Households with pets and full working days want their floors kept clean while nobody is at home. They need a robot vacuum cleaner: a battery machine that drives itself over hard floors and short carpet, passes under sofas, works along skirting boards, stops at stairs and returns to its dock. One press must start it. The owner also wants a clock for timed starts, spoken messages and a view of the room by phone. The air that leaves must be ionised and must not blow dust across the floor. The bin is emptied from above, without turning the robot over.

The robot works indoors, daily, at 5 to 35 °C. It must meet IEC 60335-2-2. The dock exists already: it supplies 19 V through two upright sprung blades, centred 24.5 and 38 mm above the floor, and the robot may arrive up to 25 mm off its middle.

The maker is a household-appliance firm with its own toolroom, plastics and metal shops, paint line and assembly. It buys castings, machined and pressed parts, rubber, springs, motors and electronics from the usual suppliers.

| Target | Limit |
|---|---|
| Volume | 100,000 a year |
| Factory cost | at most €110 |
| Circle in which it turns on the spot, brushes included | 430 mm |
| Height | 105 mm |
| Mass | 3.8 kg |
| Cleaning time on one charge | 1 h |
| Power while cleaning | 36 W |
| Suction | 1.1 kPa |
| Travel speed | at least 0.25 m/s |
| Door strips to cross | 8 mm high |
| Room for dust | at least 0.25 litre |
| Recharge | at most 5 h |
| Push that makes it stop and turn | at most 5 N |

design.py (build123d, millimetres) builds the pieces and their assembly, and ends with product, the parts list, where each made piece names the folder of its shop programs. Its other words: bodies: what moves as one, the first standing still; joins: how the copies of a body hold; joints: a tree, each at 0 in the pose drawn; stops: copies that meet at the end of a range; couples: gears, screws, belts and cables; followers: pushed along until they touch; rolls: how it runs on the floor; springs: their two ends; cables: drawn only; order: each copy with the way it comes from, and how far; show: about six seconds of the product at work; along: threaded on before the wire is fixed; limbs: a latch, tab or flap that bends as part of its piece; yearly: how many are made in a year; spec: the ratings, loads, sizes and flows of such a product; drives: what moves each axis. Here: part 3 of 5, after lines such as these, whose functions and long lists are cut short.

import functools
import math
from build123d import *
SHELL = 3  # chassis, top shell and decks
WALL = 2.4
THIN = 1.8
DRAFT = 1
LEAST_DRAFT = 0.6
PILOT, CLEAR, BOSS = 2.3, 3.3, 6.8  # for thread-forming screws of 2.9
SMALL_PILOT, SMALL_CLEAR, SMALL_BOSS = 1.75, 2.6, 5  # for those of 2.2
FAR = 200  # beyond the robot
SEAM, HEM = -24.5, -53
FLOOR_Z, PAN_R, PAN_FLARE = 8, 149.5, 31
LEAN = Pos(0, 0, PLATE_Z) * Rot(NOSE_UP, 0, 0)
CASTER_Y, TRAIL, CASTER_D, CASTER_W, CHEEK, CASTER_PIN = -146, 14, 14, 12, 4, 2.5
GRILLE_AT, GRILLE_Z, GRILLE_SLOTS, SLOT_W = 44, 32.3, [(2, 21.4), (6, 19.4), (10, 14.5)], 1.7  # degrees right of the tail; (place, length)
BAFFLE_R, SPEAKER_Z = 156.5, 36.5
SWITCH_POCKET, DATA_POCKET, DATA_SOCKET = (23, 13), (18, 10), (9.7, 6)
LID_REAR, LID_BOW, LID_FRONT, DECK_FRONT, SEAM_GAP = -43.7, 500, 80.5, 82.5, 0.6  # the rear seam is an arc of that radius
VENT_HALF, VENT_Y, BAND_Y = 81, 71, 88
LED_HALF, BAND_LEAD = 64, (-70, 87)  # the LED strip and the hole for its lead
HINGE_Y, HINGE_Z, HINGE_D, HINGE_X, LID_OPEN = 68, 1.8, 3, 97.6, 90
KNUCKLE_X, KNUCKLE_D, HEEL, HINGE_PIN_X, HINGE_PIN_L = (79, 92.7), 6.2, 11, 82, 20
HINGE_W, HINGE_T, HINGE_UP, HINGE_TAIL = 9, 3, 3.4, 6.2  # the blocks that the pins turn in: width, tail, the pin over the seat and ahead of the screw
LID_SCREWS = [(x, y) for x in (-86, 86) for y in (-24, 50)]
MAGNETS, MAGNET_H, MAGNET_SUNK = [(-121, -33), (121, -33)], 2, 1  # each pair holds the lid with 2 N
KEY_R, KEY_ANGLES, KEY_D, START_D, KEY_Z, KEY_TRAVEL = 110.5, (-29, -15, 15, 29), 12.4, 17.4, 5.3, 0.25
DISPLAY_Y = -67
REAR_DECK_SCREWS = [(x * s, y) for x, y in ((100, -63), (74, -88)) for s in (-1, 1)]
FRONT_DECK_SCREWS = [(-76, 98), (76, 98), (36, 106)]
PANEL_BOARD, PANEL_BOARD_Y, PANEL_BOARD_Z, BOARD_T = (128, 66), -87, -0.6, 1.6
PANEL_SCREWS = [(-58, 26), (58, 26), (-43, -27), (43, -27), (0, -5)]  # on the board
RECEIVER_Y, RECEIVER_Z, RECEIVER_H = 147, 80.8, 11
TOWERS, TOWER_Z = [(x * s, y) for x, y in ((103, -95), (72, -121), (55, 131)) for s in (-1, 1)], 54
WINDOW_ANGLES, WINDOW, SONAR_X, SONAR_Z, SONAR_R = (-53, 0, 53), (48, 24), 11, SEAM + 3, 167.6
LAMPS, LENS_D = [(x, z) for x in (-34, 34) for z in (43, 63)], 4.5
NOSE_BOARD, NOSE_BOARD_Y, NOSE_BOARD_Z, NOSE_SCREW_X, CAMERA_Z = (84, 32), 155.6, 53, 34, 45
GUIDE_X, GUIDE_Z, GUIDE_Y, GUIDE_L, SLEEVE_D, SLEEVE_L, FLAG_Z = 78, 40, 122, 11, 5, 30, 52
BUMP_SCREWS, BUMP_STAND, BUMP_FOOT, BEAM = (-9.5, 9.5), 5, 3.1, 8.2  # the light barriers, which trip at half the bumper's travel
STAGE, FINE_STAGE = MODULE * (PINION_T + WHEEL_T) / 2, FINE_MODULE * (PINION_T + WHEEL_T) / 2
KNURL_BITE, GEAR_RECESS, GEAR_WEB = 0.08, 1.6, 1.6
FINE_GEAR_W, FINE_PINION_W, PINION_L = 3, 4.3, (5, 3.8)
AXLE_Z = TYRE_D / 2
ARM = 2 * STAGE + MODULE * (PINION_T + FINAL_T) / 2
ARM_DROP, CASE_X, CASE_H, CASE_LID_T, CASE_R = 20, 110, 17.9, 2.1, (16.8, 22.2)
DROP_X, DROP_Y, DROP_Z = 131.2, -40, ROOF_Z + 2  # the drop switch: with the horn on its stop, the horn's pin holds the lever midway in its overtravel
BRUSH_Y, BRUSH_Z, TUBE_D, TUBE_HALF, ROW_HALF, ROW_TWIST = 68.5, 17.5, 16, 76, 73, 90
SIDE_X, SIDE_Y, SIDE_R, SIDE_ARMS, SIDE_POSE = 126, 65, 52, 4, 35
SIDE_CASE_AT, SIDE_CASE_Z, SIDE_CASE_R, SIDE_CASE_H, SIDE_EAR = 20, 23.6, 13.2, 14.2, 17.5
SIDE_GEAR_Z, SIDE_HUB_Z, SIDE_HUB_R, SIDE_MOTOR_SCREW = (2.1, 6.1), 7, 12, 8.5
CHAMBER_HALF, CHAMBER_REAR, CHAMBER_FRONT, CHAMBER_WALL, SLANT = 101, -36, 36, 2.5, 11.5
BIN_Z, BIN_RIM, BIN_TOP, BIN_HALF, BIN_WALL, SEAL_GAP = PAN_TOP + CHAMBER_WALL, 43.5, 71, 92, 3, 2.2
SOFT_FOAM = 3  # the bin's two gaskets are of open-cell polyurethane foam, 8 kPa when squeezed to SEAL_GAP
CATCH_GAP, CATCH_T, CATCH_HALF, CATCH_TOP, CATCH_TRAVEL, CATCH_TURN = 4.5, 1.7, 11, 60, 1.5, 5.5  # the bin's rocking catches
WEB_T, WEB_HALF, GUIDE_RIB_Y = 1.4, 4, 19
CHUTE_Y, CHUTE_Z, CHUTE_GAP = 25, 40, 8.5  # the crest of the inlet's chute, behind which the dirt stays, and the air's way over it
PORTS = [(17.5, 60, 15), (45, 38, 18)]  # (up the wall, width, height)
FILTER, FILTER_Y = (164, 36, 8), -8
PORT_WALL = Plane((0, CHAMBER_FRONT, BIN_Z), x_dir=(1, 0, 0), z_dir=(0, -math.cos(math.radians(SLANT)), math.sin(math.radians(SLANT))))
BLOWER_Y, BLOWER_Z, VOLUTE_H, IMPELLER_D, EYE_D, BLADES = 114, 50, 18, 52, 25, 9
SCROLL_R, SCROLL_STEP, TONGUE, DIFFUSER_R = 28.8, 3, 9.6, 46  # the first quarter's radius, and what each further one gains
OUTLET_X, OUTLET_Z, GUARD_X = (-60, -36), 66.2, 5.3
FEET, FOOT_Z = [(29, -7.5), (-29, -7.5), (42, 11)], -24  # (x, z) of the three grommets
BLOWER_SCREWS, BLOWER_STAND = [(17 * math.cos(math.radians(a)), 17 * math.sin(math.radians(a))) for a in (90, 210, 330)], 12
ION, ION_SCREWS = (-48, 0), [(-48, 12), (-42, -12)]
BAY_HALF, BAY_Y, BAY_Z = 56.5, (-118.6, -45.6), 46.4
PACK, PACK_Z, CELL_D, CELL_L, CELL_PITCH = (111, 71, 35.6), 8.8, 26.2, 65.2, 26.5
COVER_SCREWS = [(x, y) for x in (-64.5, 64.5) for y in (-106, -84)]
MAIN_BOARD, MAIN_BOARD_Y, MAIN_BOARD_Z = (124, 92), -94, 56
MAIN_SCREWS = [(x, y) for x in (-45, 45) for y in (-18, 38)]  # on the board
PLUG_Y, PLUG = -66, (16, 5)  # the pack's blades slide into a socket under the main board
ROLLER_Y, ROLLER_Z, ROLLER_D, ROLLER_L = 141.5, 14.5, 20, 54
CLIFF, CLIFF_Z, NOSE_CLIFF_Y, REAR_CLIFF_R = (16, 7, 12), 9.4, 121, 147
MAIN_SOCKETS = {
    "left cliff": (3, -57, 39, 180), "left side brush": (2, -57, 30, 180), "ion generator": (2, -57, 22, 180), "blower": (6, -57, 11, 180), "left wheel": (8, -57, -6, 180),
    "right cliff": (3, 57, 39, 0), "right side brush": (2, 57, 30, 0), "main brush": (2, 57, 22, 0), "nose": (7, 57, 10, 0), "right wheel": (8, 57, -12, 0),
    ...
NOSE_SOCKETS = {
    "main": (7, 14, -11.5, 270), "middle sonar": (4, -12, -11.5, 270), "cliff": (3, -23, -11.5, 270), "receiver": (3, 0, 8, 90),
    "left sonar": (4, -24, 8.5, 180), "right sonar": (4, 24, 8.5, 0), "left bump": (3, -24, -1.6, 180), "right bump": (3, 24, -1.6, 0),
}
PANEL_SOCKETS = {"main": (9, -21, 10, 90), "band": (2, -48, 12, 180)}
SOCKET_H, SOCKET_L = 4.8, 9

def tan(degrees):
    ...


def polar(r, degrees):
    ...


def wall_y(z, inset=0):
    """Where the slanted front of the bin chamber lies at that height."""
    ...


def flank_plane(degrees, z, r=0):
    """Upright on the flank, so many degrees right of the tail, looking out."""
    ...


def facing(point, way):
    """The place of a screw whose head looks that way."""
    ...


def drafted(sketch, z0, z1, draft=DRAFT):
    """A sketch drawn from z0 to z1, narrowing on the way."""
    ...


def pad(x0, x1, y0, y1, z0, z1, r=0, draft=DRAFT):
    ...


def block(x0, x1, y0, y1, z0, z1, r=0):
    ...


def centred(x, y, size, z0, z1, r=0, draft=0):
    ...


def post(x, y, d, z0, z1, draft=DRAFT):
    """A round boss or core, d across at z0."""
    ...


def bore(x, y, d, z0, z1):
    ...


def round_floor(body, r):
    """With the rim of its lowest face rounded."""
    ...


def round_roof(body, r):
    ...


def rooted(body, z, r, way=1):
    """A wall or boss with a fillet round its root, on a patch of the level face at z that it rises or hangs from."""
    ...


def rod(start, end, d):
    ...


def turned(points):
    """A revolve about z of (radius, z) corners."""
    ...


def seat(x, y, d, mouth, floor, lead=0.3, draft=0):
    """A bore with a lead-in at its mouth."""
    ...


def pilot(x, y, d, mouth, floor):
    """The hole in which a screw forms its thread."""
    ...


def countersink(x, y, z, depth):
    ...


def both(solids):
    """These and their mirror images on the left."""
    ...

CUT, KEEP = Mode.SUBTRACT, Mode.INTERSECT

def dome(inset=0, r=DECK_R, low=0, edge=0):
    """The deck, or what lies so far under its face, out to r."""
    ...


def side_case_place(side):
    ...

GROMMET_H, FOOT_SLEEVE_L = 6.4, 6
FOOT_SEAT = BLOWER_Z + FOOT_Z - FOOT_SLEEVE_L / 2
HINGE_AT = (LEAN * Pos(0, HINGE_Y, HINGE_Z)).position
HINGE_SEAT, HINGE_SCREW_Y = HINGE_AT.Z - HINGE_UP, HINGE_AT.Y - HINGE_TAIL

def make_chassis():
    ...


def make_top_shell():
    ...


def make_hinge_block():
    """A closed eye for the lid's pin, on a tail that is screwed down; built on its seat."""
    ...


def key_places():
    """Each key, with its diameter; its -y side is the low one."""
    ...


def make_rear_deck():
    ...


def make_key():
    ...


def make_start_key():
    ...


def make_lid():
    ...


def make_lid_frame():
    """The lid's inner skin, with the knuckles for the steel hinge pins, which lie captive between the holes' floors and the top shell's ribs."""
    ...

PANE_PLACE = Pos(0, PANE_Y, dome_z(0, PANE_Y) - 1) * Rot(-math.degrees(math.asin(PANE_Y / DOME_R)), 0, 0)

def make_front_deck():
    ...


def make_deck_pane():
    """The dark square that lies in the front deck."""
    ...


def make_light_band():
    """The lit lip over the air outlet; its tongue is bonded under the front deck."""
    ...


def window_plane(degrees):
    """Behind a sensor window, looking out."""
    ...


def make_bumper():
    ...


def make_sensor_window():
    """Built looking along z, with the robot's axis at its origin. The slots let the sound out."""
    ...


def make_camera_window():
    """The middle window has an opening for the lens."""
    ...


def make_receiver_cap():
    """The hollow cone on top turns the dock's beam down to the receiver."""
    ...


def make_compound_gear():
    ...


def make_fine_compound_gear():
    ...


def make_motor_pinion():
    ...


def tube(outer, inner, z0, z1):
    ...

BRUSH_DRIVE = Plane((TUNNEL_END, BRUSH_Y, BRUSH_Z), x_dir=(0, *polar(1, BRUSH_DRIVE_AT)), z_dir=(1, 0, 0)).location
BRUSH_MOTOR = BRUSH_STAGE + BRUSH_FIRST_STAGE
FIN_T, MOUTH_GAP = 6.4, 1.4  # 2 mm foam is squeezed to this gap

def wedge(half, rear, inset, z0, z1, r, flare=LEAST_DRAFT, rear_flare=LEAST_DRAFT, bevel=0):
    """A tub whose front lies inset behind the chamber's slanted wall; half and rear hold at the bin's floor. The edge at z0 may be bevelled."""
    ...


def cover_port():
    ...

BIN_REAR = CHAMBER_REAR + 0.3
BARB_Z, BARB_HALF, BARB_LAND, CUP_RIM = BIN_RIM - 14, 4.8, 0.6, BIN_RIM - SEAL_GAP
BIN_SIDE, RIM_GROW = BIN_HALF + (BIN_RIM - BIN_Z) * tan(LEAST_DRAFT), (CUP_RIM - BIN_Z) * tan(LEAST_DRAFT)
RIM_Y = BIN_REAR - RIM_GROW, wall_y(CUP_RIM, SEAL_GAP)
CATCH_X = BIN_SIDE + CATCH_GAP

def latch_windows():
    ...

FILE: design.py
def make_filter_frame():
    """It closes the cup, carries the filter and turns the incoming air down. At each end a catch rocks on two webs: 8 N on its upper half frees the cup."""
    top, side = BIN_RIM + 2, BIN_SIDE
    baffle_y = FILTER_Y + FILTER[1] / 2 + 4
    with BuildPart() as frame:
        add(wedge(BIN_HALF, BIN_REAR, SEAL_GAP, BIN_RIM, top, 11))
        tongue = lambda t: block(t - side, side - t, BIN_REAR + t + 0.1, wall_y(top, SEAL_GAP + t), top, top + 1.2, 11.2 - t)  # it locates the cover
        add(tongue(BIN_WALL + 0.15) - tongue(BIN_WALL + 1.35))
        add(rooted(round_roof(centred(0, FILTER_Y, (FILTER[0] + 3.9, FILTER[1] + 3.9), top - 1, BIN_RIM + FILTER[2] + 1.6, 2.5, DRAFT), 2.2), top, 1))
        baffle = centred(0, baffle_y + 14, (72, 29.8), top - 1, BIN_RIM - 11, 4, LEAST_DRAFT) - centred(0, baffle_y + 16, (68.2, 30), BIN_RIM - 12, top, 2.4, LEAST_DRAFT)
        add(rooted(baffle & pad(-FAR, FAR, 0, baffle_y + 16, top, 0, 0, LEAST_DRAFT), BIN_RIM, 1, -1))
        arch = lambda grow, z0: pad(-31 - grow, 31 + grow, baffle_y + 1.6 - grow, baffle_y + 18.5 + grow, z0, CHUTE_Z + CHUTE_GAP + grow, 2 + grow, LEAST_DRAFT)
        add(arch(THIN, top - 1))  # it gives the air room over the chute's crest
        add(arch(0, BIN_RIM - 1.5), mode=CUT)
        add(both([pad(CATCH_X, CATCH_X + CATCH_T, -CATCH_HALF, CATCH_HALF, top, end, 0, LEAST_DRAFT) for end in (CATCH_TOP, BARB_Z - 4)]))
        add(both([block(side - 1, CATCH_X + 0.5, *sorted((way * WEB_HALF, way * (CATCH_HALF - 0.2))), top - WEB_T, top) for way in (-1, 1)]))
        within = wedge(BIN_HALF - BIN_WALL - 0.1, BIN_REAR + BIN_WALL + 0.1, SEAL_GAP + BIN_WALL + 0.1, CUP_RIM - 5, top, 11 - BIN_WALL, bevel=1)
        ribs = [(84.5, BIN_HALF, y - 0.8, y + 0.8) for y in (-GUIDE_RIB_Y, GUIDE_RIB_Y)] + [(59.2, 60.8, *span) for span in ((BIN_REAR, BIN_REAR + 7), (RIM_Y[1] - 8, RIM_Y[1] - BIN_WALL - 0.1))]
        add(both([pad(*rib, top - 1, CUP_RIM - 6) & within for rib in ribs]))  # they lead it into the cup
        add([round_roof(centred(0, FILTER_Y, (FILTER[0] - 0.3, FILTER[1] - 0.3), BIN_RIM - 0.1, BIN_RIM + FILTER[2], 1, DRAFT), 0.8), *latch_windows()], mode=CUT)
        with Locations((0, FILTER_Y)):
            with GridLocations(FILTER[0] / 4 - 0.6, 0, 4, 1):
                add(centred(0, 0, (FILTER[0] / 4 - 3.4, FILTER[1] - 5), BIN_RIM, 60, 1), mode=CUT)
    return frame.part


def make_filter():
    """Pleats in a felt rim, which its pocket squeezes."""
    long, wide, high = FILTER
    with BuildPart() as pack:
        add(centred(0, 0, (long, wide), 0, high, 0.5))
        for face, way, count in ((0, 1, 26), (high, -1, 25)):
            with BuildSketch(Plane.XZ):
                with GridLocations(6, 0, count, 1):
                    Polygon((-2.4, face), (2.4, face), (0, face + way * (high - 1)), align=None)
            extrude(amount=wide / 2 - 2, both=True, mode=CUT)
    return pack.part


COVER_LEAN = SLANT + 0.8  # the bin cover draws from its mould along this slant


def make_bin_cover():
    low = BIN_RIM + 2
    rear, half = BIN_REAR - (low - BIN_Z) * (tan(LEAST_DRAFT) + tan(COVER_LEAN + 1)), BIN_HALF + (low - BIN_Z) * (tan(LEAST_DRAFT) + tan(DRAFT))
    hood = lambda t, z0, z1, bevel=0: wedge(half - t, rear + t, SEAL_GAP + t, z0, z1, 11 - t, -DRAFT, -COVER_LEAN - 1, bevel)

    def finger_pocket(y, grow):
        with BuildPart() as pocket:
            for z, less in ((BIN_TOP + 1 - grow, 0), (BIN_TOP - 12 - grow, 1.2)):
                with BuildSketch(Plane.XY.offset(z)):
                    with Locations((0, y - (BIN_TOP - z) * tan(COVER_LEAN))):
                        RectangleRounded(56 + 2 * grow - less, 16 + 2 * grow - less, 5 + grow)
            loft(ruled=True)
        return round_floor(pocket.part, WALL / 2 + grow)

    with BuildPart() as cover:
        add(hood(0, BIN_TOP, low, 1))
        add(round_roof(hood(BIN_WALL, low - 1, BIN_TOP - BIN_WALL) - [finger_pocket(y, WALL) for y in (-12, 16)], BIN_WALL / 2), mode=CUT)
        stop = Pos(0, -1.5, low) * Rot(-COVER_LEAN, 0, 0) * pad(BIN_SIDE - 1.5, CATCH_X - CATCH_TRAVEL + 0.3, -1, 1, -1, CATCH_TOP + 1 - low, 0, LEAST_DRAFT)
        add(both([stop & block(0, FAR, -FAR, FAR, low, FAR)]))  # the pressed catches stop on these ribs
        add([*(finger_pocket(y, 0) for y in (-12, 16)), cover_port()], mode=CUT)
    return cover.part


def make_port_gasket():
    """A narrow rim round each port of the bin, and a bridge between them."""
    with BuildPart() as gasket:
        with BuildSketch():
            with Locations((0, (PORTS[0][0] + PORTS[1][0]) / 2)):
                Rectangle(8, PORTS[1][0] - PORTS[0][0])
            for up, wide, high in PORTS:
                with Locations((0, up)):
                    RectangleRounded(wide + 7, high + 7, 6.5)
                    RectangleRounded(wide, high, 3, mode=CUT)
        extrude(amount=SOFT_FOAM)
    return gasket.part


def foam_ring(size, rim, r, thick=2):
    with BuildPart() as gasket:
        with BuildSketch():
            RectangleRounded(size[0] + 2 * rim, size[1] + 2 * rim, r + rim)
            RectangleRounded(*size, r, mode=CUT)
        extrude(amount=thick)
    return gasket.part


def make_cup_gasket():
    return foam_ring((2 * (BIN_HALF + RIM_GROW - BIN_WALL), RIM_Y[1] - RIM_Y[0] - 2 * BIN_WALL), BIN_WALL, 11 - BIN_WALL, SOFT_FOAM)


def make_throat_gasket():
    return foam_ring(PORTS[0][1:], 3, 3)


def make_inlet_gasket():
    return foam_ring(DUCT_MOUTH, 3.5, 3)


def make_outlet_gasket():
    return foam_ring((OUTLET_X[1] - OUTLET_X[0], VOLUTE_H - 2), 3, 1)


DUCT = Plane(PORT_WALL.from_local_coords((0, PORTS[1][0], -CHAMBER_WALL)), x_dir=(1, 0, 0), z_dir=-PORT_WALL.z_dir)
DUCT_END = BLOWER_Y - VOLUTE_H - 2 - MOUTH_GAP
DUCT_MOUTH, DUCT_RISE = (44, EYE_D), 2.2  # its mouth lies so far above its axis, in line with the impeller's eye


def funnel(grow, z0=-CHAMBER_WALL):
    """The upper duct's passage along its own axis, or its outside."""
    with BuildPart() as body:
        for z, rise, (wide, high) in ((z0, 0, PORTS[1][1:]), (51, DUCT_RISE, DUCT_MOUTH)):
            with BuildSketch(Plane.XY.offset(z)):
                with Locations((0, -rise)):
                    RectangleRounded(wide + 2 * grow, high + 2 * grow, 3 + grow)
        loft(ruled=True)
    return body.part


def make_upper_duct():
    """Its small end is welded into the chamber's wall; its flange seals on the blower."""
    upright = lambda y0, y1: DUCT.to_local_coords(block(-FAR, FAR, y0, y1, -FAR, FAR))
    with BuildPart() as duct:
        add([funnel(THIN) & upright(0, DUCT_END - 1), upright(DUCT_END - THIN, DUCT_END) & centred(0, -DUCT_RISE, (DUCT_MOUTH[0] + 8, DUCT_MOUTH[1] + 7.6), 0, 60, 6)])
        add(funnel(0, -CHAMBER_WALL - 0.1), mode=CUT)
    return duct.part


BLOWER = Plane((0, BLOWER_Y, BLOWER_Z), x_dir=(1, 0, 0), z_dir=(0, -1, 0)).location


def scroll(grow=0, past=0):
    """The volute's room, a spiral of quarter circles: the gap round the impeller grows from 2 at the tongue to 4 on top, 7 at the side and 10 below, and opens into the outlet."""
    x0, x1, top = *OUTLET_X, OUTLET_Z - BLOWER_Z
    c, r = SCROLL_STEP / 2, SCROLL_R + grow
    tongue = math.degrees(math.asin((TONGUE + grow - c) / r))
    with BuildSketch() as plan:
        with BuildLine():
            first = CenterArc((c, c), r, 180 - tongue, tongue - 90)
            CenterArc((c, -c), r + SCROLL_STEP, 90, -90)
            third = CenterArc((-c, -c), r + 2 * SCROLL_STEP, 0, -90)
            last = CenterArc((x0 + DIFFUSER_R, DIFFUSER_R - c - SCROLL_R - 2 * SCROLL_STEP), DIFFUSER_R + grow, -90, -90)
            Line(third @ 1, last @ 0)
            Polyline(last @ 1, (x0 - grow, top + past), (x1 + grow, top + past), (x1 + grow, TONGUE + grow), first @ 0)
        make_face()
    return plan.sketch


def make_volute():
    with BuildPart() as volute:
        add(drafted(scroll(2.15), 0, VOLUTE_H))
        add([post(x, y, SMALL_BOSS + 0.4, 1, -BLOWER_STAND) for x, y in BLOWER_SCREWS] + [post(x, y, SMALL_BOSS, 1, -5.5) for x, y in ION_SCREWS])
        (x0, z0), _, (x1, z1) = FEET
        add(both([pad(x0 - 7, x0 + 6, FOOT_Z - 1.28, FOOT_Z + 1.28, 1, z0 - 4.5, 0, LEAST_DRAFT), block(16, x0 + 6.2, FOOT_Z - 1.5, FOOT_Z + 7, 0, 2)]))
        add(pad(22, x1 + 6, FOOT_Z - 1.3, FOOT_Z + 1.3, 0, z1 + 4.5, 0, LEAST_DRAFT))
        add([round_floor(drafted(scroll(0.25, 3), VOLUTE_H, 2), 1), bore(0, 0, 9, -1, 3), centred(*ION, (12, 14), -1, 3, 1)], mode=CUT)
        for x, z in FEET:  # forks for the grommets
            add([rod((x, FOOT_Z - 2, z), (x, FOOT_Z + 2, z), 6), block(x - 2.8, x + 2.8, FOOT_Z - 2, FOOT_Z + 2, z, 2 * z)], mode=CUT)
        add([pilot(x, y, SMALL_PILOT, -BLOWER_STAND, 0.6) for x, y in BLOWER_SCREWS] + [pilot(x, y, SMALL_PILOT, -5.5, 0.8) for x, y in ION_SCREWS], mode=CUT)
    return volute.part


def make_volute_cover():
    with BuildPart() as cover:
        add(drafted(scroll(1.85), VOLUTE_H, VOLUTE_H + 2, 0))
        add(drafted(scroll(0.15), VOLUTE_H, VOLUTE_H - 0.8, 0) - drafted(scroll(-1.05), 0, VOLUTE_H, 0))  # it steps into the volute
        add(seat(0, 0, EYE_D, VOLUTE_H + 2, VOLUTE_H - 1, 0.8), mode=CUT)
        add([centred(x, 0, (1.6, EYE_D + 2), VOLUTE_H, VOLUTE_H + 2) for x in (-GUARD_X, GUARD_X)])  # with the bin out, they keep fingers from the impeller
    return cover.part


IMPELLER_Z = (3, 4.6, 15.8, 17.1)  # back plate, blades, shroud


def blade(thick):
    with BuildSketch() as plan:
        with BuildLine():
            ThreePointArc(polar(EYE_D / 2 + 1.6, 4), polar(19, 28), polar(IMPELLER_D / 2 - 1.6, 54))
        trace(line_width=thick)
    return plan.sketch


def make_impeller():
    """Its blind bore stops on the shaft's end. With its shroud on it is balanced to G6.3, by clipping the pegs between the blades."""
    back, root, tip, _ = IMPELLER_Z
    r = IMPELLER_D / 2
    with BuildPart() as impeller:
        add(turned([(0, back), (r, back), (r, root), (4.6, root), (3.2, root + 1.4), (3, root + 6.4), (1.3, tip), (0, tip)]))
        with PolarLocations(0, BLADES):
            add(drafted(blade(1.7), root - 0.5, tip, 1.3))
            add(post(*polar(r - 1.8, 33), 1.8, root - 0.5, root + 3))
        add(seat(0, 0, 3 - KNURL_BITE, back, root + 6, 0.2), mode=CUT)  # pressed on the motor's knurl
    return impeller.part


def make_impeller_shroud():
    """The blades' tips are welded into its grooves."""
    tip, top = IMPELLER_Z[2:]
    with BuildPart() as shroud:
        add(tube(IMPELLER_D, EYE_D, tip - 0.4, top))
        with PolarLocations(0, BLADES):
            add(drafted(blade(1.3), tip - 1, tip, 0), mode=CUT)
    return shroud.part


# ---------------------------------------------------------------- battery; the pack is built round the middle of its floor

PACK_PLACE = Pos(0, sum(BAY_Y) / 2, PACK_Z)
PACK_WALL, CELL_Z = 1.6, 16
CELL_X = [(k - 1.5) * CELL_PITCH for k in range(4)]


def make_battery_case():
    long, wide, high = PACK
    rim = high - PACK_WALL
    with BuildPart() as case:
        add(round_floor(centred(0, 0, (long, wide), rim, 0, 3, LEAST_DRAFT), 1.5 * PACK_WALL))
        cradles = [centred(0, y, (long, 1.6), 1, CELL_Z - 6, 0, LEAST_DRAFT) - [rod((x, -40, CELL_Z), (x, 40, CELL_Z), CELL_D + 0.1) for x in CELL_X] for y in (-20, 20)]
        room = centred(0, 0, (long - 2 * PACK_WALL, wide - 2 * PACK_WALL), rim, PACK_WALL, 1.4, LEAST_DRAFT) - cradles
        add(room.fillet(PACK_WALL / 2, room.edges().group_by(Axis.Z)[0]), mode=CUT)
    return case.part


def make_battery_lid():
    long, wide, high = PACK
    rim = high - PACK_WALL
    with BuildPart() as lid:
        add([centred(0, 0, (long, wide), rim, high, 3), centred(0, 0, (long - 3.5, wide - 3.5), rim + 1, rim - 1.5, 1.4)])
        add([centred(0, 0, (long - 6, wide - 6), rim - 2, rim, 0.5), centred(0, PLUG_Y - sum(BAY_Y) / 2, (PLUG[0] + 0.4, PLUG[1] + 0.4), 0, 50)], mode=CUT)
    return lid.part


def make_cell_strap():
    with BuildPart() as strap:
        with BuildSketch():
            RectangleRounded(CELL_PITCH + 10, 8, 1)
        extrude(amount=0.2)
    return strap.part

def make_battery_cover():
    with BuildPart() as cover:
        add(block(-71, 71, BAY_Y[0] - 2.2, BAY_Y[1] + 2, FLOOR_Z - WALL, FLOOR_Z, 5))
        chamfer(cover.edges().group_by(Axis.Z)[0], 1.2)
        add([centred(0, sum(BAY_Y) / 2 + y, (104, 1.4), FLOOR_Z - 1, PACK_Z) for y in (-27, -9, 9, 27)])
        add([countersink(x, y, FLOOR_Z - WALL, WALL) for x, y in COVER_SCREWS], mode=CUT)
    return cover.part


# ---------------------------------------------------------------- boards


def board(size, holes, corner=2):
    with BuildPart() as bare:
        with BuildSketch():
            RectangleRounded(*size, corner)
            for x, y, d in holes:
                with Locations((x, y)):
                    Circle(d / 2, mode=CUT)
        extrude(amount=BOARD_T)
    return bare.part


MAIN_HOLES = [(x, y, 3.2) for x, y in MAIN_SCREWS]
PANEL_HOLES = [(x, y, 2.7) for x, y in PANEL_SCREWS]
NOSE_HOLES = [(x, 0, 2.7) for x in (-NOSE_SCREW_X, NOSE_SCREW_X)]
LAMP_LEADS = [(x + dx, z - NOSE_BOARD_Z, 0.9) for x, z in LAMPS for dx in (-1.27, 1.27)]


def make_main_board():
    return board(MAIN_BOARD, MAIN_HOLES)


def make_panel_board():
    return board(PANEL_BOARD, PANEL_HOLES)


def make_nose_board():
    return board(NOSE_BOARD, NOSE_HOLES + LAMP_LEADS)


# ---------------------------------------------------------------- bought units, from their data sheets

DC_MOTOR_D = 27.7  # can diameter
DC_MOTOR_FLATS = []  # thickness over the can's flats; none if it is round
DC_MOTOR_BODY = 37.8  # length of the can and its end cap
DC_MOTOR_CAP = 5.5  # length of the end cap
DC_MOTOR_TABS = 5  # length of the terminals behind it
DC_MOTOR_SHAFT = 2.3  # shaft diameter, round
DC_MOTOR_SHAFT_L = 12  # shaft's end from the front
DC_MOTOR_BOSS = 10  # boss round the shaft, diameter
DC_MOTOR_BOSS_H = 2  # boss height
DC_MOTOR_SCREWS = [-8, 8]  # threads in the front from the middle, along x; none if it is clamped
DC_MOTOR_THREAD = 2.5  # their thread
DC_MOTOR_VENTS = []  # cooling windows in the can, height; none if closed


def dc_motor_helper(width, top, length):
    with BuildSketch(Plane.XY.offset(top)) as outline:
        Circle(width / 2)
        for flats in DC_MOTOR_FLATS:
            Rectangle(width + 1, flats + width - DC_MOTOR_D, mode=Mode.INTERSECT)
    return extrude(outline.sketch, -length)


def make_dc_motor_motor():
    top = Align.CENTER, Align.CENTER, Align.MAX
    with BuildPart() as motor:
        add(dc_motor_helper(DC_MOTOR_D, 0, DC_MOTOR_BODY - DC_MOTOR_CAP))
        fillet(motor.faces().sort_by(Axis.Z)[-1].edges(), 0.9)  # the can is drawn from sheet
        add(dc_motor_helper(DC_MOTOR_D - 1, DC_MOTOR_CAP - DC_MOTOR_BODY, DC_MOTOR_CAP))  # plastic end cap
        Cylinder(DC_MOTOR_BOSS / 2, DC_MOTOR_BOSS_H, align=(Align.CENTER, Align.CENTER, Align.MIN))
        Cylinder(DC_MOTOR_SHAFT / 2 + 0.02, 2 * DC_MOTOR_BOSS_H + 2, mode=Mode.SUBTRACT)
        with Locations((0, 0, -DC_MOTOR_BODY)):
            Cylinder(DC_MOTOR_BOSS / 2, DC_MOTOR_TABS / 2, align=top)  # rear bearing
        with Locations((-DC_MOTOR_D * 0.33, 0, -DC_MOTOR_BODY), (DC_MOTOR_D * 0.33, 0, -DC_MOTOR_BODY)):
            Box(0.4, DC_MOTOR_D * 0.1, DC_MOTOR_TABS, align=top)  # terminals
        for x in DC_MOTOR_SCREWS:
            with Locations((x, 0, 0)):
                Cylinder(DC_MOTOR_THREAD / 2, 6, mode=Mode.SUBTRACT)
        for high in DC_MOTOR_VENTS:
            with Locations((0, DC_MOTOR_D / 2, -high), (0, -DC_MOTOR_D / 2, -high)):
                Box(DC_MOTOR_D * 0.35, 4, high, mode=Mode.SUBTRACT)
    return motor.part


def make_dc_motor_shaft():
    with BuildPart() as shaft:
        with Locations((0, 0, -DC_MOTOR_BOSS_H - 0.9)):
            Cylinder(DC_MOTOR_SHAFT / 2, DC_MOTOR_SHAFT_L + DC_MOTOR_BOSS_H + 0.9, align=(Align.CENTER, Align.CENTER, Align.MIN))
        chamfer(shaft.edges().group_by(Axis.Z)[-1], 0.2)
    return shaft.part


TACT_SWITCH_W = 6  # body, both ways
TACT_SWITCH_H = 7  # height of the button's top over the board
TACT_SWITCH_HB = 3.5  # height of the body over the board
TACT_SWITCH_BUTTON = 3.5  # button diameter
TACT_SWITCH_RIM = 7  # height of the button's round part; below H if a square head for a cap stands on it
TACT_SWITCH_SQ = 0.0  # side of the square head, 0 if none
TACT_SWITCH_PX = 8  # terminals apart along x, middle of hole or pad
TACT_SWITCH_PY = 4.5  # terminals apart along y
TACT_SWITCH_LEG = 0.7  # terminal width
TACT_SWITCH_PIN = 0  # terminal length below the board's top, 0 for surface mount
TACT_SWITCH_SPAN = 9  # width over the terminals


def make_tact_switch_body():
    side, pin = TACT_SWITCH_W / 2, TACT_SWITCH_PX / 2
    leg = [(side - 0.3, 1), (side - 0.3, 1.3), (side + 0.7, 1.3), (side + 0.7, 0.3), (TACT_SWITCH_SPAN / 2, 0.3), (TACT_SWITCH_SPAN / 2, 0), (side + 0.4, 0), (side + 0.4, 1)]
    if TACT_SWITCH_PIN:  # kinked, so that it holds in the board until it is soldered
        leg = [(side - 0.3, 1), (side - 0.3, 1.3), (pin + 0.15, 1.3), (pin + 0.15, 0), (TACT_SWITCH_SPAN / 2, -1), (pin + 0.15, -2), (pin + 0.1, -TACT_SWITCH_PIN),
               (pin - 0.1, -TACT_SWITCH_PIN), (pin - 0.15, -2), (TACT_SWITCH_SPAN / 2 - 0.3, -1), (pin - 0.15, 0), (pin - 0.15, 1)]
    with BuildPart() as body:
        with Locations((0, 0, (TACT_SWITCH_HB - 0.4) / 2)):
            Box(TACT_SWITCH_W, TACT_SWITCH_W, TACT_SWITCH_HB - 0.4)
        with Locations((0, 0, TACT_SWITCH_HB - 0.2)):
            Box(TACT_SWITCH_W - 0.3, TACT_SWITCH_W - 0.3, 0.4)  # the steel cover
        with Locations(*[(s * 0.38 * TACT_SWITCH_W, t * 0.38 * TACT_SWITCH_W, TACT_SWITCH_HB + 0.1) for s in (-1, 1) for t in (-1, 1)]):
            Cylinder(0.07 * TACT_SWITCH_W, 0.2)  # the pegs that rivet it on
        with Locations((0, 0, TACT_SWITCH_HB)):
            Cylinder(TACT_SWITCH_BUTTON / 2 + 0.1, 2.6, mode=Mode.SUBTRACT)
        for y in (-TACT_SWITCH_PY / 2, TACT_SWITCH_PY / 2):
            with BuildSketch(Plane.XZ.offset(y)):
                with BuildLine():
                    Polyline(*leg, close=True)
                make_face()
                mirror(about=Plane.YZ)
            extrude(amount=TACT_SWITCH_LEG / 2, both=True)
    return body.part


def make_tact_switch_button():
    with BuildPart() as button:
        with Locations((0, 0, TACT_SWITCH_HB - 0.8)):
            Cylinder(TACT_SWITCH_BUTTON / 2, TACT_SWITCH_RIM - TACT_SWITCH_HB + 0.8, align=(Align.CENTER, Align.CENTER, Align.MIN))
        chamfer(button.faces().sort_by(Axis.Z)[-1].edges(), 0.15)
        if TACT_SWITCH_SQ:
            with Locations((0, 0, (TACT_SWITCH_RIM + TACT_SWITCH_H) / 2)):
                Box(TACT_SWITCH_SQ, TACT_SWITCH_SQ, TACT_SWITCH_H - TACT_SWITCH_RIM)  # a cap presses onto it
    return button.part


ROCKER_SWITCH_L = 15  # rim length, in front of the panel
ROCKER_SWITCH_W = 10.5  # rim width
ROCKER_SWITCH_RIM = 1.5  # rim thickness
ROCKER_SWITCH_CUT_L = 13.5  # cut-out length
ROCKER_SWITCH_CUT_W = 8.5  # cut-out width
ROCKER_SWITCH_PANEL_MIN = 0.8  # thinnest panel
ROCKER_SWITCH_PANEL_MAX = 2  # thickest panel
ROCKER_SWITCH_DEPTH = 10.5  # body depth behind the panel's front, without the tabs
ROCKER_SWITCH_TILT = 11  # tilt of the rocker to either side
ROCKER_SWITCH_TAB_W = 2.8  # width of the push-on tabs
ROCKER_SWITCH_TAB_L = 6  # length of the tabs
ROCKER_SWITCH_TABS = [[0, 0], [5, 0]]  # tabs' places, x and y


def make_rocker_switch_housing():
    with BuildPart() as housing:
        with Locations((0, 0, ROCKER_SWITCH_RIM / 2)):
            Box(ROCKER_SWITCH_L, ROCKER_SWITCH_W, ROCKER_SWITCH_RIM)
        fillet(housing.edges().filter_by(Axis.Z), 1)
        chamfer(housing.faces().sort_by(Axis.Z)[-1].edges(), 0.5)
        with Locations((0, 0, -ROCKER_SWITCH_DEPTH / 2)):
            Box(ROCKER_SWITCH_CUT_L - 0.3, ROCKER_SWITCH_CUT_W - 0.3, ROCKER_SWITCH_DEPTH)
        with BuildSketch(Plane.XZ):  # snap wedges at both ends; their slopes take every panel thickness
            end = ROCKER_SWITCH_CUT_L / 2 - 0.2
            Polygon((end, -ROCKER_SWITCH_PANEL_MIN), (end + 0.75, -ROCKER_SWITCH_PANEL_MAX - 0.4), (end, -ROCKER_SWITCH_DEPTH * 0.65), align=None)
            mirror(about=Plane.YZ)
        extrude(amount=ROCKER_SWITCH_CUT_W * 0.22, both=True)
        with Locations((0, 0, -2.5 - ROCKER_SWITCH_L / 10)):  # well for the rocker
            Box(ROCKER_SWITCH_CUT_L - 2.3, ROCKER_SWITCH_CUT_W - 1.7, ROCKER_SWITCH_L, align=(Align.CENTER, Align.CENTER, Align.MIN), mode=Mode.SUBTRACT)
        with Locations(Location((0, 0, ROCKER_SWITCH_RIM / 2), (90, 0, 0))):
            Cylinder(0.65, ROCKER_SWITCH_CUT_W - 0.8, mode=Mode.SUBTRACT)  # the rocker's pivots snap in here
        with Locations(*[(x, y, -ROCKER_SWITCH_DEPTH - ROCKER_SWITCH_TAB_L / 2) for x, y in ROCKER_SWITCH_TABS]):
            Box(0.8, ROCKER_SWITCH_TAB_W, ROCKER_SWITCH_TAB_L)
        with Locations(*[Location((x, y, -ROCKER_SWITCH_DEPTH - ROCKER_SWITCH_TAB_L * 0.6), (0, 90, 0)) for x, y in ROCKER_SWITCH_TABS]):
            Cylinder(ROCKER_SWITCH_TAB_W / 7, 2, mode=Mode.SUBTRACT)
    return housing.part


def make_rocker_switch_rocker():
    r, slope = ROCKER_SWITCH_CUT_L / 2 - 1.3, math.tan(math.radians(ROCKER_SWITCH_TILT))
    top = ROCKER_SWITCH_RIM / 2 + 0.3  # height of the V's bottom above the pivot
    with BuildPart() as level:
        with BuildSketch(Plane.XZ):
            Circle(r)
            Polygon((0, top), (r, top + r * slope), (r, -2), (-r, -2), (-r, top + r * slope), align=None, mode=Mode.INTERSECT)
        extrude(amount=ROCKER_SWITCH_CUT_W / 2 - 1, both=True)
        with Locations(Location((0, 0, 0), (90, 0, 0))):
            Cylinder(0.6, ROCKER_SWITCH_CUT_W - 0.9)
        with BuildSketch(Plane(Location((0.55 * r, 0, top + 0.55 * r * slope), (0, -ROCKER_SWITCH_TILT, 0)))):
            Rectangle(r * 0.4, 0.6)  # I: on
        extrude(amount=-0.2, mode=Mode.SUBTRACT)
        with BuildSketch(Plane(Location((-0.55 * r, 0, top + 0.55 * r * slope), (0, ROCKER_SWITCH_TILT, 0)))):
            Circle(r * 0.2)  # O: off
            Circle(r * 0.2 - 0.5, mode=Mode.SUBTRACT)
        extrude(amount=-0.2, mode=Mode.SUBTRACT)
    with BuildPart() as rocker:
        with Locations(Location((0, 0, ROCKER_SWITCH_RIM / 2), (0, -ROCKER_SWITCH_TILT, 0))):
            add(level.part)
    return rocker.part


LEVER_SWITCH_HX = -8.6  # lever's hinge along x
LEVER_SWITCH_HY = 7.6  # lever's hinge above the mounting holes
LEVER_SWITCH_REACH = 16  # lever's length from its hinge
LEVER_SWITCH_LIFT = 12.5  # lever's slope at rest
LEVER_SWITCH_WIDE = 3.6  # lever width
LEVER_SWITCH_ROLLER = 0  # roller diameter, 0 for a plain lever
LEVER_SWITCH_RISE = 0  # roller's axis above the lever
LEVER_SWITCH_L = 19.8  # case length
LEVER_SWITCH_H = 10.2  # case height
LEVER_SWITCH_T = 6.4  # case thickness
LEVER_SWITCH_BELOW = 2.9  # mounting holes above the case's foot
LEVER_SWITCH_PITCH = 9.5  # between the mounting holes
LEVER_SWITCH_HOLE = 2.35  # mounting hole
LEVER_SWITCH_PX = -2.5  # plunger from the middle, along x
LEVER_SWITCH_PD = 2  # plunger diameter
LEVER_SWITCH_TX = [-8, 0.8, 8]  # terminals along x
LEVER_SWITCH_TERM_W = 3.2  # terminal width
LEVER_SWITCH_TERM_L = 6.4  # terminal length
LEVER_SWITCH_TERM_T = 0.5  # terminal thickness
LEVER_SWITCH_EYE = 1.6  # hole in the terminal, 0 for none


def make_lever_switch_case():
    top = LEVER_SWITCH_H - LEVER_SWITCH_BELOW
    with BuildPart() as case:
        with Locations((0, top - LEVER_SWITCH_H / 2, LEVER_SWITCH_T / 2)):
            Box(LEVER_SWITCH_L, LEVER_SWITCH_H, LEVER_SWITCH_T)
        chamfer(case.edges().filter_by(Axis.Z), 0.4)
        with Locations((-LEVER_SWITCH_PITCH / 2, 0, LEVER_SWITCH_T / 2), (LEVER_SWITCH_PITCH / 2, 0, LEVER_SWITCH_T / 2)):
            Cylinder(LEVER_SWITCH_HOLE / 2, LEVER_SWITCH_T, mode=Mode.SUBTRACT)
        with Locations((LEVER_SWITCH_PX, top - 1.4, LEVER_SWITCH_T / 2)):
            Box(LEVER_SWITCH_PD + 0.9, 2.8, LEVER_SWITCH_PD + 0.1, mode=Mode.SUBTRACT)  # the plunger's guide
        with Locations((LEVER_SWITCH_HX, LEVER_SWITCH_HY, LEVER_SWITCH_T / 2)):
            Cylinder(0.65, LEVER_SWITCH_WIDE + 0.2, mode=Mode.SUBTRACT)  # groove for the lever's hinge
        with BuildSketch(Plane.XY.offset(LEVER_SWITCH_T - 1.2)):
            with Locations((0, top - LEVER_SWITCH_H / 2)):
                Rectangle(LEVER_SWITCH_L, LEVER_SWITCH_H)
                Rectangle(LEVER_SWITCH_L - 0.4, LEVER_SWITCH_H - 0.4, mode=Mode.SUBTRACT)
        extrude(amount=0.15, mode=Mode.SUBTRACT)  # joint of case and cover
    return case.part


def make_lever_switch_lever():
    under = (LEVER_SWITCH_PX - LEVER_SWITCH_HX) * math.tan(math.radians(LEVER_SWITCH_LIFT)) + LEVER_SWITCH_HY  # the lever's height over the plunger
    foot = LEVER_SWITCH_H - LEVER_SWITCH_BELOW - 1
    with BuildPart() as lever:
        with Locations(Location((LEVER_SWITCH_HX, LEVER_SWITCH_HY, LEVER_SWITCH_T / 2), (0, 0, LEVER_SWITCH_LIFT))):
            Cylinder(0.6, LEVER_SWITCH_WIDE)  # rolled end, the hinge
            with Locations((LEVER_SWITCH_REACH / 2, 0, 0)):
                Box(LEVER_SWITCH_REACH, 0.3, LEVER_SWITCH_WIDE)
            if LEVER_SWITCH_ROLLER:
                with Locations((LEVER_SWITCH_REACH, LEVER_SWITCH_RISE / 2 + 0.3, LEVER_SWITCH_WIDE / 2 - 0.15), (LEVER_SWITCH_REACH, LEVER_SWITCH_RISE / 2 + 0.3, 0.15 - LEVER_SWITCH_WIDE / 2)):
                    Box(2, LEVER_SWITCH_RISE + 0.9, 0.3)  # ears
                with Locations((LEVER_SWITCH_REACH, LEVER_SWITCH_RISE, 0)):
                    Cylinder(LEVER_SWITCH_ROLLER / 2, LEVER_SWITCH_WIDE - 0.6)
                    Cylinder(0.6, LEVER_SWITCH_WIDE + 0.4)
        with Locations(Location((LEVER_SWITCH_PX, (under - 0.1 + foot) / 2, LEVER_SWITCH_T / 2), (90, 0, 0))):
            Cylinder(LEVER_SWITCH_PD / 2, under - 0.1 - foot)  # the plunger, which follows the lever
    return lever.part


def make_lever_switch_terminals():
    with BuildPart() as tabs:
        with Locations(*[(x, -LEVER_SWITCH_BELOW - LEVER_SWITCH_TERM_L / 2, LEVER_SWITCH_T / 2) for x in LEVER_SWITCH_TX]):
            Box(LEVER_SWITCH_TERM_T, LEVER_SWITCH_TERM_L, LEVER_SWITCH_TERM_W)
        if LEVER_SWITCH_EYE:
            with Locations(*[Location((x, -LEVER_SWITCH_BELOW - LEVER_SWITCH_TERM_L + 2.2, LEVER_SWITCH_T / 2), (0, 90, 0)) for x in LEVER_SWITCH_TX]):
                Cylinder(LEVER_SWITCH_EYE / 2, 2, mode=Mode.SUBTRACT)
    return tabs.part


SPEAKER_D = 28  # outside diameter
SPEAKER_H = 5  # depth over all
SPEAKER_RIM = 2  # width of the gasket on the rim
SPEAKER_RIM_H = 0.6  # gasket thickness
SPEAKER_TRAY = 2.6  # basket depth, rim to floor
SPEAKER_FLOOR = 22  # diameter of the basket's floor
SPEAKER_CUP = 13.5  # magnet cup diameter
SPEAKER_VENT = 2.2  # vents in the floor


def make_speaker_basket():
    a, b, g = SPEAKER_D / 2 - SPEAKER_RIM - 0.8, SPEAKER_FLOOR / 2, -SPEAKER_RIM_H
    with BuildPart() as basket:
        with BuildSketch(Plane.XZ):  # 0.5 mm sheet, pressed to a tray with a flat rim
            with BuildLine():
                Polyline((0, -SPEAKER_TRAY), (b, -SPEAKER_TRAY), (a, g), (SPEAKER_D / 2, g), (SPEAKER_D / 2, g - 0.5), (a + 0.5, g - 0.5), (b + 0.4, -SPEAKER_TRAY - 0.5), (0, -SPEAKER_TRAY - 0.5), close=True)
            make_face()
        revolve(axis=Axis.Z)
        with PolarLocations((SPEAKER_CUP + SPEAKER_FLOOR) / 4, 6):
            Cylinder(SPEAKER_VENT / 2, 100, mode=Mode.SUBTRACT)
        with Locations((0, 0, -SPEAKER_H)):
            Cylinder(SPEAKER_CUP / 2, SPEAKER_H - SPEAKER_TRAY, align=(Align.CENTER, Align.CENTER, Align.MIN))  # the magnet in its cup
        fillet(basket.edges().group_by(Axis.Z)[0], 0.5)
    return basket.part


def make_speaker_cone():
    a, g, c = SPEAKER_D / 2 - SPEAKER_RIM, -SPEAKER_RIM_H, SPEAKER_CUP * 0.36
    roll, low = 0.07 * SPEAKER_D, -SPEAKER_TRAY + 0.6
    with BuildPart() as cone:
        with BuildSketch(Plane.XZ):  # rim, roll, cone and dome: one curve drawn twice, 0.25 mm apart
            with BuildLine():
                for up in (0, 0.25):
                    Line((a - 0.02, g + up), (a - 0.8, g + up))
                    ThreePointArc((a - 0.8, g + up), (a - 0.8 - roll / 2, g + up + 0.1 * roll), (a - 0.8 - roll, g + up))
                    Line((a - 0.8 - roll, g + up), (c, low + up))
                    ThreePointArc((c, low + up), (c / 2, low + up + 0.19 * c), (0, low + up + 0.25 * c))
                Line((a - 0.02, g), (a - 0.02, g + 0.25))
                Line((0, low + 0.25 * c), (0, low + 0.25 * c + 0.25))
            make_face()
        revolve(axis=Axis.Z)
    return cone.part


def make_speaker_gasket():
    with BuildPart() as gasket:
        Cylinder(SPEAKER_D / 2, SPEAKER_RIM_H, align=(Align.CENTER, Align.CENTER, Align.MAX))
        Cylinder(SPEAKER_D / 2 - SPEAKER_RIM, SPEAKER_RIM_H, align=(Align.CENTER, Align.CENTER, Align.MAX), mode=Mode.SUBTRACT)
    return gasket.part


def make_speaker_terminals():
    wide = (SPEAKER_FLOOR - SPEAKER_CUP) / 2 - 0.6
    with BuildPart() as terminals:
        with Locations((0, -(SPEAKER_FLOOR + SPEAKER_CUP) / 4, -SPEAKER_TRAY - 0.5)):
            Box(SPEAKER_CUP * 0.38, wide, 0.6, align=(Align.CENTER, Align.CENTER, Align.MAX))
        with Locations((-SPEAKER_CUP * 0.1, -(SPEAKER_FLOOR + SPEAKER_CUP) / 4, -SPEAKER_TRAY - 1.1), (SPEAKER_CUP * 0.1, -(SPEAKER_FLOOR + SPEAKER_CUP) / 4, -SPEAKER_TRAY - 1.1)):
            Cylinder(min(wide, SPEAKER_CUP * 0.2) * 0.4, 0.2, align=(Align.CENTER, Align.CENTER, Align.MAX))  # solder
    return terminals.part




def pan_screw(d, long, head, high, tip):
    """The origin is the middle of the face that bears; a cross recess in the head."""
    with BuildPart() as screw:
        with BuildSketch(Plane.XZ):
            Polygon((0, -long), (d * 0.1 if tip > 1 else d / 2 - tip, -long), (d / 2, tip - long), (d / 2, 0), (head / 2, 0), (head / 2, high * 0.55), (head * 0.32, high), (0, high), align=None)
        revolve(axis=Axis.Z)
        add([centred(0, 0, size, high * 0.45, high) for size in ((head * 0.5, d * 0.2), (d * 0.2, head * 0.5))], mode=CUT)
    return screw.part


@functools.cache
def tapping_screw(d, long):
    return pan_screw(d, long, *{2.9: (5.5, 2.4), 2.2: (4.2, 1.8)}[d], 0.8 * d)


def machine_screw(d, long):
    return pan_screw(d, long, 2 * d, 0.8 * d + 0.05, 0.3)


def make_sunk_screw():
    """ISO 7050 ST2.9 x 9.5; the origin is the middle of its flat head."""
    with BuildPart() as screw:
        add(turned([(0, -9.5), (0.3, -9.5), (1.45, -7.2), (1.45, -1.4), (2.75, -0.1), (2.75, 0), (0, 0)]))
        add([centred(0, 0, size, -1.1, 0) for size in ((2.8, 0.6), (0.6, 2.8))], mode=CUT)
    return screw.part


def dowel(d, long):
    return turned([(0, 0), (d / 2 - 0.2, 0), (d / 2, 0.2), (d / 2, long - 0.2), (d / 2 - 0.2, long), (0, long)])


def make_e_clip():
    with BuildPart() as clip:
        with BuildSketch():
            Circle(4.5)
            Circle(2, mode=CUT)
            Polygon((0, 1.7), (1.1, 1.7), (5, 2.6), (5, -2.6), (1.1, -1.7), (0, -1.7), align=None, mode=CUT)
        extrude(amount=0.7)
    return clip.part


def make_wheel_motor():
    """The 385 with a Hall board on its terminals."""
    with BuildPart() as motor:
        add([Rot(0, 0, 90) * make_dc_motor_motor(), tube(DC_MOTOR_D - 1, 5, -DC_MOTOR_BODY - 2.5, -DC_MOTOR_BODY - 4.1), centred(-10.4, 0, (4, 9), -DC_MOTOR_BODY - 4, -DC_MOTOR_BODY - 7)])
        add(bore(0, 0, DC_MOTOR_SHAFT + 0.04, 0, -DC_MOTOR_BODY - 3), mode=CUT)
    return motor.part


def make_wheel_motor_shaft():
    """With the encoder's magnet on its tail."""
    with BuildPart() as shaft:
        add([bore(0, 0, 2.3, 12, -DC_MOTOR_BODY - 7.5), bore(0, 0, 14, -DC_MOTOR_BODY - 4.6, -DC_MOTOR_BODY - 7.5)])
    return shaft.part


def make_side_motor():
    """Its face lies on z = 0, its two threads on y."""
    with BuildPart() as motor:
        add(bore(0, 0, 24.4, 0, -12.5))
        fillet(motor.faces().sort_by(Axis.Z)[-1].edges(), 0.9)
        add([bore(0, 0, 23.4, -12.5, -16), bore(0, 0, 6.4, 1.2, -17.5), *(centred(x, 0, (0.4, 2.8), -16, -19) for x in (-8, 8))])
        add([bore(0, 0, 2.04, 3, -16.5), *(bore(0, y, 2, 0, -3) for y in (-SIDE_MOTOR_SCREW, SIDE_MOTOR_SCREW))], mode=CUT)
    return motor.part


def make_side_motor_shaft():
    return bore(0, 0, 2, -16, 6.1)


def make_blower_motor():
    """Driver board, bearing tower and wound stator, in the volute's frame. Through the board an anvil backs the shaft while the impeller is pressed on."""
    z = -BLOWER_STAND
    with BuildPart() as motor:
        add([bore(0, 0, 41, z, z - BOARD_T) & block(-30, 30, -14, 30, -20, 0), bore(0, 0, 8, z, z + 9), bore(0, 0, 21, z + 3, z + 8), centred(0, -6, (7, 7), z - 1, z - 2.6), centred(-11, 7, (4.8, 9), z - 1, z - 4.6)])
        add([bore(0, 0, 3.04, z - BOARD_T, 0), *(bore(x, y, SMALL_CLEAR, z, z - 3) for x, y in BLOWER_SCREWS)], mode=CUT)
    return motor.part


def make_blower_rotor():
    z = -BLOWER_STAND
    return turned([(0, z + 0.7), (1.5, z + 0.7), (1.5, z + 9.2), (11, z + 9.2), (11, z + 2), (12.7, z + 2), (12.7, z + 10), (12, z + 10.8), (1.5, z + 10.8), (1.5, IMPELLER_Z[1] + 6), (0, IMPELLER_Z[1] + 6)])


def make_ion_generator():
    """In the volute's frame; its two needles stand in the outlet."""
    with BuildPart() as unit:
        add([centred(*ION, (22, 18), -8, 0, 1.5), centred(*ION, (11.6, 13.6), 0, 2, 1), *(bore(ION[0], ION[1] + dy, 1, 2, 7) for dy in (-4, 4))])
        add([centred(x, y - math.copysign(1.5, y - ION[1]), (6, 9), -7.1, -5.5, 2) for x, y in ION_SCREWS])
        add([bore(x, y, SMALL_CLEAR, -9, -5.5) for x, y in ION_SCREWS], mode=CUT)
    return unit.part


def make_grommet():
    h = GROMMET_H / 2
    return turned([(2, -h), (4.5, -h), (4.5, -1.2), (3, -1.2), (3, 1.2), (4.5, 1.2), (4.5, h), (2, h)])


def make_cliff_sensor():
    with BuildPart() as sensor:
        add(centred(0, 0, CLIFF, 0, CLIFF[2]))
        add([bore(x, 0, 4, 0, 3) for x in (-3.5, 3.5)], mode=CUT)
    return sensor.part


def make_bump_switch():
    """A slotted light barrier on a foot with two holes."""
    with BuildPart() as switch:
        add([centred(0, 0, (24.5, 6.3), 0, BUMP_FOOT, 3), centred(0, 0, (11.9, 6.3), 0, 10.8)])
        add([centred(0, 0, (3.1, 7), BUMP_FOOT, 11), *(bore(x, 0, CLEAR, 0, BUMP_FOOT) for x in BUMP_SCREWS)], mode=CUT)
    return switch.part


def make_data_socket():
    with BuildPart() as socket:
        add([centred(0, 0, DATA_SOCKET, -7, 0), centred(0, 0, (11.5, 6), 0, 0.8)])
        add(centred(0, 0, (7, 3.2), -5, 1), mode=CUT)
    return socket.part


def make_sonar():
    with BuildPart() as sonar:
        add([centred(0, 0, (34, 12), -8.6, -7, 1), *(bore(x, 0, 10, -7, 0) for x in (-SONAR_X, SONAR_X))])
    return sonar.part


def make_camera():
    with BuildPart() as camera:
        add([centred(0, 0, (8, 8), 0, 4), bore(0, 0, 7, 4, 8)])
        add(bore(0, 0, 3, 7.5, 8), mode=CUT)
    return camera.part


def make_led():
    with BuildPart() as led:
        add([bore(0, 0, 5.8, 0, 1), bore(0, 0, 5, 1, 6.1), *(centred(x, 0, (0.5, 0.5), -4, 0) for x in (-1.27, 1.27))])
        with Locations((0, 0, 6.1)):
            Sphere(2.5)
    return led.part


def make_led_strip():
    with BuildPart() as strip:
        add(block(-LED_HALF, LED_HALF, DECK_FRONT + 2.6, BAND_Y + 2, 0, 20) & dome(4.96))
        add(dome(6), mode=CUT)
    return strip.part


def make_cell():
    return turned([(0, -CELL_L / 2), (CELL_D / 2 - 0.6, -CELL_L / 2), (CELL_D / 2, 0.6 - CELL_L / 2), (CELL_D / 2, CELL_L / 2 - 1.2), (CELL_D / 2 - 0.6, CELL_L / 2 - 0.6), (8, CELL_L / 2 - 0.6), (8, CELL_L / 2), (0, CELL_L / 2)])


def make_protection_board():
    with BuildPart() as unit:
        add([centred(0, 0, (90, 40), -1.2, 0, 1), *(centred(x, -6, (6, 5), -2.4, -1) for x in (-26.5, 0, 26.5))])
    return unit.part


BLADES_X, PLUG_H, BLADE_H = [2.5 * (k - 2.5) for k in range(6)], 5.8, 5


def make_battery_plug():
    with BuildPart() as plug:
        add([centred(0, 0, PLUG, 0, PLUG_H), *(centred(x, 0, (0.5, 3), PLUG_H, PLUG_H + BLADE_H) for x in BLADES_X)])
    return plug.part


def make_battery_socket():
    """It hangs under z = 0."""
    with BuildPart() as mate:
        add(centred(0, 0, (PLUG[0] + 1, PLUG[1] + 1), 0, -7))
        add([centred(x, 0, (0.5, 4), -1, -7) for x in BLADES_X], mode=CUT)
    return mate.part


@functools.cache
def socket(poles):
    """A side-entry socket with its keyed plug in it; the lead leaves along x."""
    with BuildPart() as mated:
        add([centred(-1, 0, (SOCKET_L - 2, 2 * poles + 2), 0, SOCKET_H), centred(0, 0, (SOCKET_L, 2 * poles + 0.8), 0.5, SOCKET_H - 0.6)])
        add(centred(1.5, 0, (2, poles), SOCKET_H - 0.6, SOCKET_H), mode=CUT)
    return mated.part


# ---------------------------------------------------------------- places

SIDES = (1, -1)  # right, left
UP, DOWN, AHEAD, BACK = (0, 0, 1), (0, 0, -1), (0, 1, 0), (0, -1, 0)
FLIP = Rot(180, 0, 0)
MODULES = [Plane((side * CASE_X, -ARM, AXLE_Z), x_dir=AHEAD, z_dir=(side, 0, 0)).location for side in SIDES]
SIDE_CASES = [side_case_place(side) for side in SIDES]
SIDE_BRUSHES = [Pos(side * SIDE_X, SIDE_Y) * Rot(0, 0, 60 + side * (30 + SIDE_CASE_AT)) for side in SIDES]  # the left one sits a flat further round on its hexagon
BRUSH = Plane((0, BRUSH_Y, BRUSH_Z), x_dir=(0, *polar(1, -ROW_TWIST / 2)), z_dir=(1, 0, 0)).location
CASTER = Pos(0, CASTER_Y)
CASTER_AXLE = Pos(0, CASTER_Y - TRAIL, CASTER_D / 2) * Rot(0, 90, 0)
ROLLER = Pos(0, ROLLER_Y, ROLLER_Z) * Rot(0, 90, 0)
BRACKETS = [Plane((side * GUIDE_X, GUIDE_Y, GUIDE_Z), x_dir=(1, 0, 0), z_dir=BACK).location for side in SIDES]
WINDOWS = [LEAN * window_plane(a).location for a in WINDOW_ANGLES]
MAIN = Pos(0, MAIN_BOARD_Y, MAIN_BOARD_Z)
PANEL = LEAN * Pos(0, PANEL_BOARD_Y, PANEL_BOARD_Z)
NOSE = Plane((0, NOSE_BOARD_Y, NOSE_BOARD_Z), x_dir=(1, 0, 0), z_dir=BACK).location
KEYS = [LEAN * place * Pos(0, 0, PANEL_BOARD_Z + BOARD_T) for place, _ in key_places()]
BUMP_SWITCHES = [bracket * Pos(0, FLAG_Z - GUIDE_Z, -BUMP_STAND) * FLIP for bracket in BRACKETS]
DROP_SWITCHES = [Plane((side * DROP_X, DROP_Y, DROP_Z + LEVER_SWITCH_T / 2), x_dir=(-side, 0, 0), z_dir=(0, 0, side)).location * Pos(0, 0, -LEVER_SWITCH_T / 2) for side in SIDES]
SPEAKER = flank_plane(GRILLE_AT, SPEAKER_Z, BAFFLE_R + 0.22).location * Rot(LEAST_DRAFT, 0, 0) * Rot(0, 0, 180)
HINGES = [Pos(side * HINGE_X, HINGE_AT.Y, HINGE_SEAT) for side in SIDES]
FOOT_PLACES = [Pos(x, BLOWER_Y - z, FOOT_SEAT) for x, z in FEET]
SOCKETS = {
    **{("main", name): (poles, MAIN * Pos(x, y, BOARD_T) * Rot(0, 0, way)) for name, (poles, x, y, way) in MAIN_SOCKETS.items()},
    **{("nose", name): (poles, NOSE * Pos(x, y, BOARD_T) * Rot(0, 0, way)) for name, (poles, x, y, way) in NOSE_SOCKETS.items()},
    **{("panel", name): (poles, PANEL * Pos(x, y) * Rot(0, 0, way) * FLIP) for name, (poles, x, y, way) in PANEL_SOCKETS.items()},
}
WASHER_T = 0.8


if __name__ == "__main__":
    screw, short_screw, sunk_screw, washer = tapping_screw(2.9, 9.5), tapping_screw(2.2, 6.5), make_sunk_screw(), tube(9, 3.2, 0, WASHER_T)
    gear, fine_gear, motor_pinion, magnet = make_compound_gear(), make_fine_compound_gear(), make_motor_pinion(), dowel(6, MAGNET_H)
    copies = lambda places, piece: [place * piece for place in places]
    on_each = lambda frames, *places: [frame * place for frame in frames for place in places]
    sockets = lambda poles: copies([place for n, place in SOCKETS.values() if n == poles], socket(poles))
    motors, fine_stack = [*MODULES, BRUSH_DRIVE * Pos(BRUSH_MOTOR, 0)], FINE_GEAR_W + FINE_PINION_W
    side_motors = on_each(SIDE_CASES, Pos(FINE_STAGE, 0, SIDE_CASE_H + THIN) * FLIP)
    assembly = Compound(children=[
        Location() * make_chassis(),  # Chassis-1
        Location() * make_top_shell(),  # Top shell-1
        LEAN * make_rear_deck(),  # Rear deck-1
        LEAN * make_front_deck(),  # Front deck-1
        LEAN * PANE_PLACE * make_deck_pane(),  # Deck pane-1
        LEAN * make_light_band(),  # Light band-1
        LEAN * make_led_strip(),  # LED strip-1
        LEAN * make_lid(),  # Lid-1
        LEAN * make_lid_frame(),  # Lid frame-1
        *copies([LEAN * facing((side * HINGE_PIN_X, HINGE_Y, HINGE_Z), (side, 0, 0)) for side in SIDES], dowel(HINGE_D, HINGE_PIN_L)),  # Hinge pin
        *copies([LEAN * Pos(x, y, z) for z in (HINGE_Z - WALL / 2 + MAGNET_SUNK, -MAGNET_H) for x, y in MAGNETS], magnet),  # Magnet
        *copies([LEAN * Pos(x, y, HINGE_Z - WALL / 2) * FLIP for x, y in LID_SCREWS], screw),  # Lid screw
        *copies(HINGES, make_hinge_block()),  # Hinge block
        *copies(on_each(HINGES, Pos(0, -HINGE_TAIL, HINGE_T)), screw),  # Hinge screw
        *copies([LEAN * Pos(x, y, -SHELL) * FLIP for x, y in REAR_DECK_SCREWS + FRONT_DECK_SCREWS], screw),  # Deck screw
        *copies([Pos(x, y, TOWER_Z - WALL) * FLIP for x, y in TOWERS], tapping_screw(2.9, 13)),  # Shell screw
        LEAN * key_places()[0][0] * Pos(0, 0, KEY_Z) * make_start_key(),  # Start key-1
        *copies([LEAN * place * Pos(0, 0, KEY_Z) for place, _ in key_places()[1:]], make_key()),  # Key
        *copies(KEYS, make_tact_switch_body()),  # Tact switch
        *copies(KEYS, make_tact_switch_button()),  # Tact button
        PANEL * make_panel_board(),  # Panel board-1
        PANEL * Pos(0, DISPLAY_Y - PANEL_BOARD_Y, BOARD_T) * centred(0, 0, (42, 17), 0, 7),  # Clock display-1
        *copies([PANEL * Pos(x, y) * FLIP for x, y in PANEL_SCREWS], short_screw),  # Panel screw
        Location() * make_bumper(),  # Bumper-1
        *copies(WINDOWS[::2], make_sensor_window()),  # Sensor window
        WINDOWS[1] * make_camera_window(),  # Camera window-1
        *copies(on_each(WINDOWS, Pos(0, SONAR_Z - SEAM, SONAR_R)), make_sonar()),  # Sonar
        Pos(0, RECEIVER_Y, RECEIVER_Z) * make_receiver_cap(),  # Receiver cap-1
